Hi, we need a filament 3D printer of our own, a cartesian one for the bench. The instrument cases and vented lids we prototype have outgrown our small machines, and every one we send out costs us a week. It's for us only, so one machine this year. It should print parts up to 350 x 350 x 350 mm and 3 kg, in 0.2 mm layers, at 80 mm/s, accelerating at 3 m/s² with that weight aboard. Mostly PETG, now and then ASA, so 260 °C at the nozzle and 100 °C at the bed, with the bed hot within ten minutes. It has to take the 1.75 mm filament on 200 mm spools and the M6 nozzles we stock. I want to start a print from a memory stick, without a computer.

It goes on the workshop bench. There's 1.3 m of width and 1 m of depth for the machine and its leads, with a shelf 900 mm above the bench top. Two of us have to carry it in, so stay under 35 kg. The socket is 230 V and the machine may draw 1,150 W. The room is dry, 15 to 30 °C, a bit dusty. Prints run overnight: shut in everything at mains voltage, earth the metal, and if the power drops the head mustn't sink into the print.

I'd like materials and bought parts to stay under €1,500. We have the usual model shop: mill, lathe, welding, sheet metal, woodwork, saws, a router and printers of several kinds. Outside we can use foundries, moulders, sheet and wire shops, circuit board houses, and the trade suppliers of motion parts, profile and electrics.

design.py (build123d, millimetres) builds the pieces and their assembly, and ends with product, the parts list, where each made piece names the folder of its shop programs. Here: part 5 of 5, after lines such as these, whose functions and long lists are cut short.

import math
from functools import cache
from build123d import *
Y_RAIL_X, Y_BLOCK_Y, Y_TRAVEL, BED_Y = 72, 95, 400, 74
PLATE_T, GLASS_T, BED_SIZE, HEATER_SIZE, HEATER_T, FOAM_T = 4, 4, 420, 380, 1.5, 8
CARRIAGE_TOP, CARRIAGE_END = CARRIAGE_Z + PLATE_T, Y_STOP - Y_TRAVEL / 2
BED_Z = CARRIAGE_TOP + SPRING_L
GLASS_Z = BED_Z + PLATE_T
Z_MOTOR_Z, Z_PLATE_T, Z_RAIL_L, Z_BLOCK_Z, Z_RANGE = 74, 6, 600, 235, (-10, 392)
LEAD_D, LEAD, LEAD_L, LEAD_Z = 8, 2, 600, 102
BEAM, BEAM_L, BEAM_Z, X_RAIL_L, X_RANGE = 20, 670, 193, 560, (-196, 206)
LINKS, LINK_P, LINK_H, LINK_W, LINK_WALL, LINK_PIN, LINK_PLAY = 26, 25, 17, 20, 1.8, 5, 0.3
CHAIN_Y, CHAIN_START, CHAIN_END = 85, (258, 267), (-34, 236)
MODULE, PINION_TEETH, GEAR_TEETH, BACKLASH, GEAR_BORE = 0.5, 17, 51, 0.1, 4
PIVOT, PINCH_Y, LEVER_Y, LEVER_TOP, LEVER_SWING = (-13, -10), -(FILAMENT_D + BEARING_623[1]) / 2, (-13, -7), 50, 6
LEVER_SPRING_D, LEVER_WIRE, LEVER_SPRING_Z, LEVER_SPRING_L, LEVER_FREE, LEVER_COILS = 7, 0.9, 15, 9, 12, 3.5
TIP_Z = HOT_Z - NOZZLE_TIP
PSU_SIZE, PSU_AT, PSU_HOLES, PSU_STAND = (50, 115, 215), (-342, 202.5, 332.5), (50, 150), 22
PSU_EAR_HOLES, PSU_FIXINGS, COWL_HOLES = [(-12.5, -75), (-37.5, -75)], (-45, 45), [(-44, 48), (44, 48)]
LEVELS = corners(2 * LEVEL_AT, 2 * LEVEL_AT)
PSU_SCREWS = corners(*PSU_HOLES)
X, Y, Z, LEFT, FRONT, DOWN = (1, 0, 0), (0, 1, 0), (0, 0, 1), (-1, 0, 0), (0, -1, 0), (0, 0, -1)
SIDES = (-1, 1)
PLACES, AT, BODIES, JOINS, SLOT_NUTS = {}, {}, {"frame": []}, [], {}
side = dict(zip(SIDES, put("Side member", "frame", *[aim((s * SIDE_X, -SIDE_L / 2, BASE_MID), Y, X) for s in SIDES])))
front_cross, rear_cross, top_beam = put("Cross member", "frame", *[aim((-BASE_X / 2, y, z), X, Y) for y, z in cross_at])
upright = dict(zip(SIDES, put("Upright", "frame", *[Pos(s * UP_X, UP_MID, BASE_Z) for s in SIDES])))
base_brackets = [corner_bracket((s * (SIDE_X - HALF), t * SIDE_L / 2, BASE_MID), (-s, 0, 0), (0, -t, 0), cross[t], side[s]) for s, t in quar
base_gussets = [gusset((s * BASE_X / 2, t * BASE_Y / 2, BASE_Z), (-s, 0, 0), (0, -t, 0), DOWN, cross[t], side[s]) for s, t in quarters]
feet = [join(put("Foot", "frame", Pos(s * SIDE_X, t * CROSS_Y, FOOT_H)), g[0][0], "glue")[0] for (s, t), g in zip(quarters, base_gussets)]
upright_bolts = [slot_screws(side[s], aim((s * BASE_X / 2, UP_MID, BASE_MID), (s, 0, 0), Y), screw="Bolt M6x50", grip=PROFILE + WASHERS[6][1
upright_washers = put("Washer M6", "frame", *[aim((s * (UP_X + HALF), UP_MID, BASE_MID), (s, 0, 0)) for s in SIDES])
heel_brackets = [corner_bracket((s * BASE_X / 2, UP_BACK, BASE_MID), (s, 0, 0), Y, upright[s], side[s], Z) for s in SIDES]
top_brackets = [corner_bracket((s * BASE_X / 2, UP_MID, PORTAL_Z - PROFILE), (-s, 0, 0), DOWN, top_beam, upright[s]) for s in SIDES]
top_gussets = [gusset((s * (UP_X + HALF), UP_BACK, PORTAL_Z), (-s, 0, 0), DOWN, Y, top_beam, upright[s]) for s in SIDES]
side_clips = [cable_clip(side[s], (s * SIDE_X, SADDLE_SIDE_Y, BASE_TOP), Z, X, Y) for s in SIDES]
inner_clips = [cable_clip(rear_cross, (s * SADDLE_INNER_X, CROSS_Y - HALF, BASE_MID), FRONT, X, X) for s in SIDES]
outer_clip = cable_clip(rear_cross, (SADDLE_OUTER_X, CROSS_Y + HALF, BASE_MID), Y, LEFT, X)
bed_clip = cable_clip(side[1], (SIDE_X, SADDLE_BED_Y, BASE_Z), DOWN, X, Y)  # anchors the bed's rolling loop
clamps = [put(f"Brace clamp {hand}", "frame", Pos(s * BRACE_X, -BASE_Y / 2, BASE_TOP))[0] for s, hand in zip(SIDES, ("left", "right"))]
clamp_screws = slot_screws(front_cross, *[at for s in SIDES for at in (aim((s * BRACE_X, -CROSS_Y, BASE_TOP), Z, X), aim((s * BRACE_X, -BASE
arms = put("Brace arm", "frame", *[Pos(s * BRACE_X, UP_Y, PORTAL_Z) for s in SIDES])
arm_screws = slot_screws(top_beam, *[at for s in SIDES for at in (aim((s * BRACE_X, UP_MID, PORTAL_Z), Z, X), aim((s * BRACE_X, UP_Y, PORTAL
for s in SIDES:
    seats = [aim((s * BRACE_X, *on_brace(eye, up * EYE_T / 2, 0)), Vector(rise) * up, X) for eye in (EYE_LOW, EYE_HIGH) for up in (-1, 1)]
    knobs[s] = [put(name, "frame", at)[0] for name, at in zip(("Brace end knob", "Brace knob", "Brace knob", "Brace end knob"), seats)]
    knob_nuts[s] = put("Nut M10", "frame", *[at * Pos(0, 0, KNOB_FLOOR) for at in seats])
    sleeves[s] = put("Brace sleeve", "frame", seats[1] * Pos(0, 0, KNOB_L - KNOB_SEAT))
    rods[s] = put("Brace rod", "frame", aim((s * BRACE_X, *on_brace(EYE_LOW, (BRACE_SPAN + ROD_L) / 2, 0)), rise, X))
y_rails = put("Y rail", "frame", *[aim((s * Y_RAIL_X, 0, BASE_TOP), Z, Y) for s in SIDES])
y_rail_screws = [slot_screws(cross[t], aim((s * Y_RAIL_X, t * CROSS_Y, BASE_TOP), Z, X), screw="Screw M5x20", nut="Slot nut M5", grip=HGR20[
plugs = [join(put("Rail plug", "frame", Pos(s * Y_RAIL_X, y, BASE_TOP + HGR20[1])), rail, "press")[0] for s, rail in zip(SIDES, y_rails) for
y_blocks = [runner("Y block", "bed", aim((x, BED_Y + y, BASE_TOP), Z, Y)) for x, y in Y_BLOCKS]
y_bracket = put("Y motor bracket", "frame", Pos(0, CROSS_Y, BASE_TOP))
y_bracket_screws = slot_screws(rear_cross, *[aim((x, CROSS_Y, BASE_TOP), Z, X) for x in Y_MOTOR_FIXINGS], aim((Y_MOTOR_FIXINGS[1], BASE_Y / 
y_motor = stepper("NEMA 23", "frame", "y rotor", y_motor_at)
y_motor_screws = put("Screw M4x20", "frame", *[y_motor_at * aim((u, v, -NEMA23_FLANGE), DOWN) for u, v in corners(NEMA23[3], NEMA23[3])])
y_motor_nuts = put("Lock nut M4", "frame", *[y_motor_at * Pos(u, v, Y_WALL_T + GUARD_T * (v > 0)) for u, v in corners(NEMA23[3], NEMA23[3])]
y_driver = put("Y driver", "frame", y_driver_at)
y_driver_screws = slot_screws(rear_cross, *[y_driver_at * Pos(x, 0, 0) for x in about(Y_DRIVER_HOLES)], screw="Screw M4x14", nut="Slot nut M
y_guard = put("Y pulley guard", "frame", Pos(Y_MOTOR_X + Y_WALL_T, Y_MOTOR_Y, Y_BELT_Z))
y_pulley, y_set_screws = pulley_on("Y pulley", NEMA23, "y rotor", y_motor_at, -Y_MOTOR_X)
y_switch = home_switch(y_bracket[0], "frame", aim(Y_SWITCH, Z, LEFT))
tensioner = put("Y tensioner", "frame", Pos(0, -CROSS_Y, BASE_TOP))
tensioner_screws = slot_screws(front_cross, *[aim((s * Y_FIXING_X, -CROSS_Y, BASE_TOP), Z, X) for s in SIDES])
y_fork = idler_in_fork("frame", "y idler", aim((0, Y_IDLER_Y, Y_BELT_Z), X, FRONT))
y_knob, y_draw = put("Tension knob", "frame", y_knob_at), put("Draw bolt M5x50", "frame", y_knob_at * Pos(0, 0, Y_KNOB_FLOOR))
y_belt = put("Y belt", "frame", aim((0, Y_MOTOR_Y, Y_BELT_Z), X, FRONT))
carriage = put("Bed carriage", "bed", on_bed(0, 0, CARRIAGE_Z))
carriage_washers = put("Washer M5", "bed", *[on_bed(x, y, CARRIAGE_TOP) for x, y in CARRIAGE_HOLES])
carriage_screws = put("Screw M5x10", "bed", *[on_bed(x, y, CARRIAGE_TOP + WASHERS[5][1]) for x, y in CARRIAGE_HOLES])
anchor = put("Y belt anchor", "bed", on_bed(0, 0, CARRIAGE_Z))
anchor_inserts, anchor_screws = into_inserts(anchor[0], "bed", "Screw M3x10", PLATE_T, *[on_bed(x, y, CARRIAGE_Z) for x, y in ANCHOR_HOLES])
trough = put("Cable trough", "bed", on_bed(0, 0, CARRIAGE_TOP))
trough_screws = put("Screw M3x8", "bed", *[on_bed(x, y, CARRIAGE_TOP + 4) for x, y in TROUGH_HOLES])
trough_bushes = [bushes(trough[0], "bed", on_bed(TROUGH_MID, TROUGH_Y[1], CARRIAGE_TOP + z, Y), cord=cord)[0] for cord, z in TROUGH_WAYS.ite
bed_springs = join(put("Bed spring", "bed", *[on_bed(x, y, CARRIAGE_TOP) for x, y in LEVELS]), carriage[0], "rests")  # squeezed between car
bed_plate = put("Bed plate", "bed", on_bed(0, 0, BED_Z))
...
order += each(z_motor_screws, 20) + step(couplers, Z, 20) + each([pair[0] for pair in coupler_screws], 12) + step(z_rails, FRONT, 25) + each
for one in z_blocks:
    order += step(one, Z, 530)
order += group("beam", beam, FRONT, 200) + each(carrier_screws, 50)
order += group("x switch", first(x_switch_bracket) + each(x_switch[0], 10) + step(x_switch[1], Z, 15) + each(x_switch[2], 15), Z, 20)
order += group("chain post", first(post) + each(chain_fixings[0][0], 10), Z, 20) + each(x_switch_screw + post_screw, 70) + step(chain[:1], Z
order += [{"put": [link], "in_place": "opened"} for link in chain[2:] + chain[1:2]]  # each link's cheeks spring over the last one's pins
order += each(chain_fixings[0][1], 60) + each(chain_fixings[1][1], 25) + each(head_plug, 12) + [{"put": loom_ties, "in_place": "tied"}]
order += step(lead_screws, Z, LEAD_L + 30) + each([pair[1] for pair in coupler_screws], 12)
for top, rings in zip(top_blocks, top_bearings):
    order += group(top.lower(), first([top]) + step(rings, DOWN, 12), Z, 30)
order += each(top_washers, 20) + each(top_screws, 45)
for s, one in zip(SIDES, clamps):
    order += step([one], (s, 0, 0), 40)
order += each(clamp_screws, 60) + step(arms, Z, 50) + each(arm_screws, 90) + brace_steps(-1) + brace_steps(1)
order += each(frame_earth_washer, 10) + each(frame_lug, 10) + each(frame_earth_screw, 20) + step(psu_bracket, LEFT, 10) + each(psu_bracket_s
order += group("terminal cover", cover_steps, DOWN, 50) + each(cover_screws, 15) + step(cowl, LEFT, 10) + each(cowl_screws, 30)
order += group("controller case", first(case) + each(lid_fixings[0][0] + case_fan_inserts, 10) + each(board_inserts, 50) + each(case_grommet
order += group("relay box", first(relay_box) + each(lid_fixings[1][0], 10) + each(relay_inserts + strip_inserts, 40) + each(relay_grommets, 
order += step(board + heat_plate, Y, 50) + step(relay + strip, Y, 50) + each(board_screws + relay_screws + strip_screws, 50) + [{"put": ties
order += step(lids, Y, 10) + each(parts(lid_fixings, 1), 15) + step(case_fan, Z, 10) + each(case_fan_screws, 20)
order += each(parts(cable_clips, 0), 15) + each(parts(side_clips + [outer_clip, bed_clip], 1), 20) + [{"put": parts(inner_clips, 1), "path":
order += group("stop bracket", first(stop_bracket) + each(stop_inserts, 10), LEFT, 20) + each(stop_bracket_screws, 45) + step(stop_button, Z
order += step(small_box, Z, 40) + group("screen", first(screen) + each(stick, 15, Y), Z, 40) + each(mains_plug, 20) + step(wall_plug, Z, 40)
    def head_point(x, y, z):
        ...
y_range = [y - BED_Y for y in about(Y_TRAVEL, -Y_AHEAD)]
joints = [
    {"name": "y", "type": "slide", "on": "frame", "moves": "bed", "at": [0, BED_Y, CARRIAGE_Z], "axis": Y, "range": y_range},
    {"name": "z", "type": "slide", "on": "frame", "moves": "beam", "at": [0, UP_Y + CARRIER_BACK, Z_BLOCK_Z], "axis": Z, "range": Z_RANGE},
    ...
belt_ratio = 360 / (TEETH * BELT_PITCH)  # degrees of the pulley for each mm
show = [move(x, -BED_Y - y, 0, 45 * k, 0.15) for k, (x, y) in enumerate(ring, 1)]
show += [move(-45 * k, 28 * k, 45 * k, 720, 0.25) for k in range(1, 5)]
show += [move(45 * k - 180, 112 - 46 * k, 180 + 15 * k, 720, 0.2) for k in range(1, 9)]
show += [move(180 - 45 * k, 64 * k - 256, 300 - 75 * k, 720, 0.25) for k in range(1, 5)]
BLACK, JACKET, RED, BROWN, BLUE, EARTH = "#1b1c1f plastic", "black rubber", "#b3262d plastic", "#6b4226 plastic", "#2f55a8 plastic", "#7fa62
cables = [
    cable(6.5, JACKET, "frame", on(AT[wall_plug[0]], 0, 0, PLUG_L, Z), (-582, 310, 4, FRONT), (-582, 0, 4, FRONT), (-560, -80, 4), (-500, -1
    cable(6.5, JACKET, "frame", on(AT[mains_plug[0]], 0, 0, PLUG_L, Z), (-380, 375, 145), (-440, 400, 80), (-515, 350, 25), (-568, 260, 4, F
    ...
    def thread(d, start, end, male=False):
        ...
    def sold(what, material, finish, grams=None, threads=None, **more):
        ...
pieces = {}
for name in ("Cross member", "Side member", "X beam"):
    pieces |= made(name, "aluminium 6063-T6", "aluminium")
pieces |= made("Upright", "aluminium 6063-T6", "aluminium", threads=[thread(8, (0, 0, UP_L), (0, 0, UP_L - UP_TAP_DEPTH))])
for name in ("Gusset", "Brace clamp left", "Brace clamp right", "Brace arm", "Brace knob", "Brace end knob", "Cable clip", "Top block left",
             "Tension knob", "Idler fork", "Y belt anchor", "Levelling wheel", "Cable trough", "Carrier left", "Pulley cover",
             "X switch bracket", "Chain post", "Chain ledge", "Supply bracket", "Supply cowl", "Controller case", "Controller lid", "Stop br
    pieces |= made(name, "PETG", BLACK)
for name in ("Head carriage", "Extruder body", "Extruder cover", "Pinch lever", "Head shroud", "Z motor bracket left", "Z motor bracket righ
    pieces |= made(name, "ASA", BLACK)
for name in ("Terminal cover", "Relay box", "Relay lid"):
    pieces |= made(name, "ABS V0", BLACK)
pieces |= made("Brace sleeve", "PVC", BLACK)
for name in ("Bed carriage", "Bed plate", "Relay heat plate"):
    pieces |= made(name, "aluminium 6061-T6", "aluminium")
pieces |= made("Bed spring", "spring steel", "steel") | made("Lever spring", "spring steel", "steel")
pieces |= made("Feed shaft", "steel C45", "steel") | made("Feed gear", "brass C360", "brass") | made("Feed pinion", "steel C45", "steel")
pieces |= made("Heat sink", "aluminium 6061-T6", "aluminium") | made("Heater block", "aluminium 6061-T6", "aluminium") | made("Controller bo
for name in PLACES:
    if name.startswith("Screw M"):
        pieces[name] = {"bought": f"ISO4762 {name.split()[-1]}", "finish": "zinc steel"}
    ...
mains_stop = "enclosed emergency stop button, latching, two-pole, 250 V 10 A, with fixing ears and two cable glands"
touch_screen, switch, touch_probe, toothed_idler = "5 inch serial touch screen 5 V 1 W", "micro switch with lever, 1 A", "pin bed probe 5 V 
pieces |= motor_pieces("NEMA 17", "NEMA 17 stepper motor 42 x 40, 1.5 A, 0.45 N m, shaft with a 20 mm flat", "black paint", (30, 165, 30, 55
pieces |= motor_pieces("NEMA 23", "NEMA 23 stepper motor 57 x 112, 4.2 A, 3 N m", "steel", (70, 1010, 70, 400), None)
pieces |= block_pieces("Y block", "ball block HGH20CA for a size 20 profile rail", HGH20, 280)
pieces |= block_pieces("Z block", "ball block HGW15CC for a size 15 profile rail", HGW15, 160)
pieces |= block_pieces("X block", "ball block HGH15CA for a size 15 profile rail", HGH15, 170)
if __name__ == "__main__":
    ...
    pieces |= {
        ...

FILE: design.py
        "Power supply": sold("enclosed power supply 230 V to 24 V 350 W with fan", "aluminium", "aluminium", 760,
                             [thread(4, (0, y, z), (-5, y, z)) for y, z in PSU_SCREWS] + [thread(3, (-PSU_SIZE[0], y, z), (6 - PSU_SIZE[0], y, z)) for y, z in COWL_HOLES]
                             + [thread(4, (x, s * PSU_SIZE[1] / 2, z), (x, s * (PSU_SIZE[1] / 2 - 6), z)) for s in SIDES for x, z in PSU_EAR_HOLES]),
        "Mains inlet": sold("IEC C14 inlet with two-pole switch and 6.3 A fuse, 250 V", "PA6", BLACK, 30), "Mains plug": sold("IEC C13 plug of the mains cord", "PVC", BLACK, 30),
        "Wall plug": sold("CEE 7/7 plug of the mains cord", "PVC", BLACK, 45),
        "Stop box": sold(mains_stop, "ABS", "#e3b505 plastic", 150), "Stop button": sold(mains_stop, "ABS", "#b3262d plastic", 30),
        "Cable tie": sold("cable tie 2.5 x 100", "PA6", BLACK, flexible=True), "Loom tie": sold("cable tie 2.5 x 80", "PA6", BLACK, flexible=True),
        "Earth bar": sold("brass earth terminal bar, 4 ways", "brass", "brass"), "Terminal block": sold("screw terminal block, 2 poles, 450 V 24 A", "PA6 V0", "light grey plastic", 12),
        "Head socket": sold("Micro-Fit 3.0 panel socket, 18 ways, 5 A", "PA6", BLACK, 5), "Head plug": sold("Micro-Fit 3.0 plug, 18 ways, 5 A", "PA6", BLACK, 4),
        "Silicone sock": sold("silicone sock for a heater block", "silicone", "black rubber"),
        "Grommet": sold("rubber grommet for a 14 mm hole", "rubber", "black rubber"), "Bed relay": sold("solid-state relay 230 V 25 A, 3 to 32 V input", "PBT-GF30", "light grey plastic", 100),
        "Screen board": sold(touch_screen, "FR4", BLACK, 55), "Screen bezel": sold(touch_screen, "steel", "steel", 20), "Screen glass": sold(touch_screen, "glass", "#39465c plastic", 45),
        "Memory stick": sold("USB memory stick", "ABS", "#b3262d plastic", 10), "Small box": sold("hinged plastic box, 106 x 70", "ABS", "#33363b plastic", 60),
    }

    product = {
        "name": "Basuka 2 Cartesian 3D printer",
        "yearly": 1,
        "pieces": pieces,
        "bodies": BODIES,
        "joins": JOINS,
        "joints": joints,
        "stops": [
            {"joint": "y", "at": y_range[0], "between": carriage + tensioner}, {"joint": "y", "at": y_range[1], "between": carriage + y_bracket},
            {"joint": "z", "at": Z_RANGE[0], "between": [carriers[1], z_brackets[1]]}, {"joint": "z", "at": Z_RANGE[1], "between": [z_blocks[1][1], top_blocks[1]]},
            {"joint": "x", "at": X_RANGE[0], "between": ledge + x_switch_bracket}, {"joint": "x", "at": X_RANGE[1], "between": head_carriage + carriers[1:]},
            {"joint": "lever", "at": 0, "between": roller[:1] + filament}, {"joint": "lever", "at": LEVER_SWING, "between": lever + body},
        ],
        "loops": [{"between": [f"link {LINKS}", "head"], "at": [CHAIN_END[0], CHAIN_Y, CHAIN_END[1]], "axis": Y}],
        "couples": [
            {"follows": "y rotor", "drive": "y", "ratio": belt_ratio, "between": y_pulley + anchor, "belt": y_belt[0]},
            {"follows": "y idler", "drive": "y rotor", "between": y_fork[1][1:] + y_pulley, "belt": y_belt[0]},
            {"follows": "x rotor", "drive": "x", "ratio": belt_ratio, "between": x_pulley + head_carriage, "belt": x_belt[0]},
            {"follows": "x idler", "drive": "x rotor", "between": x_fork[1][1:] + x_pulley, "belt": x_belt[0]},
            *[{"follows": f"z screw {hand}", "drive": "z", "ratio": -360 / LEAD, "between": [screw, nut], "unit": True} for hand, screw, nut in zip(lead_at, lead_screws, lead_nuts)],
            {"follows": "feed rotor", "drive": "feed", "ratio": -GEAR_TEETH / PINION_TEETH, "between": pinion + gear},
        ],
        "springs": [{"copy": lever_spring[0], "from": ["head", list(spring_seat.position)], "to": ["lever", head_point(0, LEVER_Y[0], LEVER_SPRING_Z)]},
                    *[{"copy": copy, "from": ["bed", [x, BED_Y + y, CARRIAGE_TOP]], "to": ["bed", [x, BED_Y + y, BED_Z]]} for copy, (x, y) in zip(bed_springs, LEVELS)]],
        "bends": [[x_switch[1][1], ledge[0]], [y_switch[1][1], carriage[0]]],
        # In microsteps a NEMA 17 gives 0.32 N m at 1.5 A, and the NEMA 23, after its detent, 0.86 at 1.9 A, which is all that its 6 mm belt should carry;
        # the pulleys' radius is 6.37, and a lead screw passes on a third.
        "drives": [
            {"joint": "x", "by": [x_motor[1], x_motor[3]], "rated": 35, "peak": 50, "speed": 120},
            {"joint": "y", "by": [y_motor[1], y_motor[3]], "rated": 90, "peak": 110, "speed": 100},
            *[{"joint": "z", "by": [motor[1], motor[3]], "rated": 230, "peak": 330, "speed": 8} for motor in z_motors],
            {"joint": "feed", "by": [feed_motor[1], feed_motor[3]], "rated": 0.5, "peak": 0.8, "speed": 570},
        ],
        # The nozzle carries nothing; the bed carries the print.
        "tools": [{"on": nozzle[0], "at": head_point(0, 0, TIP_Z), "payload_kg": 0}, {"on": glass[0], "at": [0, BED_Y, GLASS_Z + GLASS_T], "payload_kg": 3}],
        "carries": [{"on": glass, "newtons": 30}],
        "beside": screen + stick + small_box + wall_plug,
        "cables": cables,
        "order": order,
        "show": show,
        "spec": {"grams": 26000, "volts": 230, "watts": 1150, "hot": {cartridges[0]: 260, heater[0]: 100}},
    }
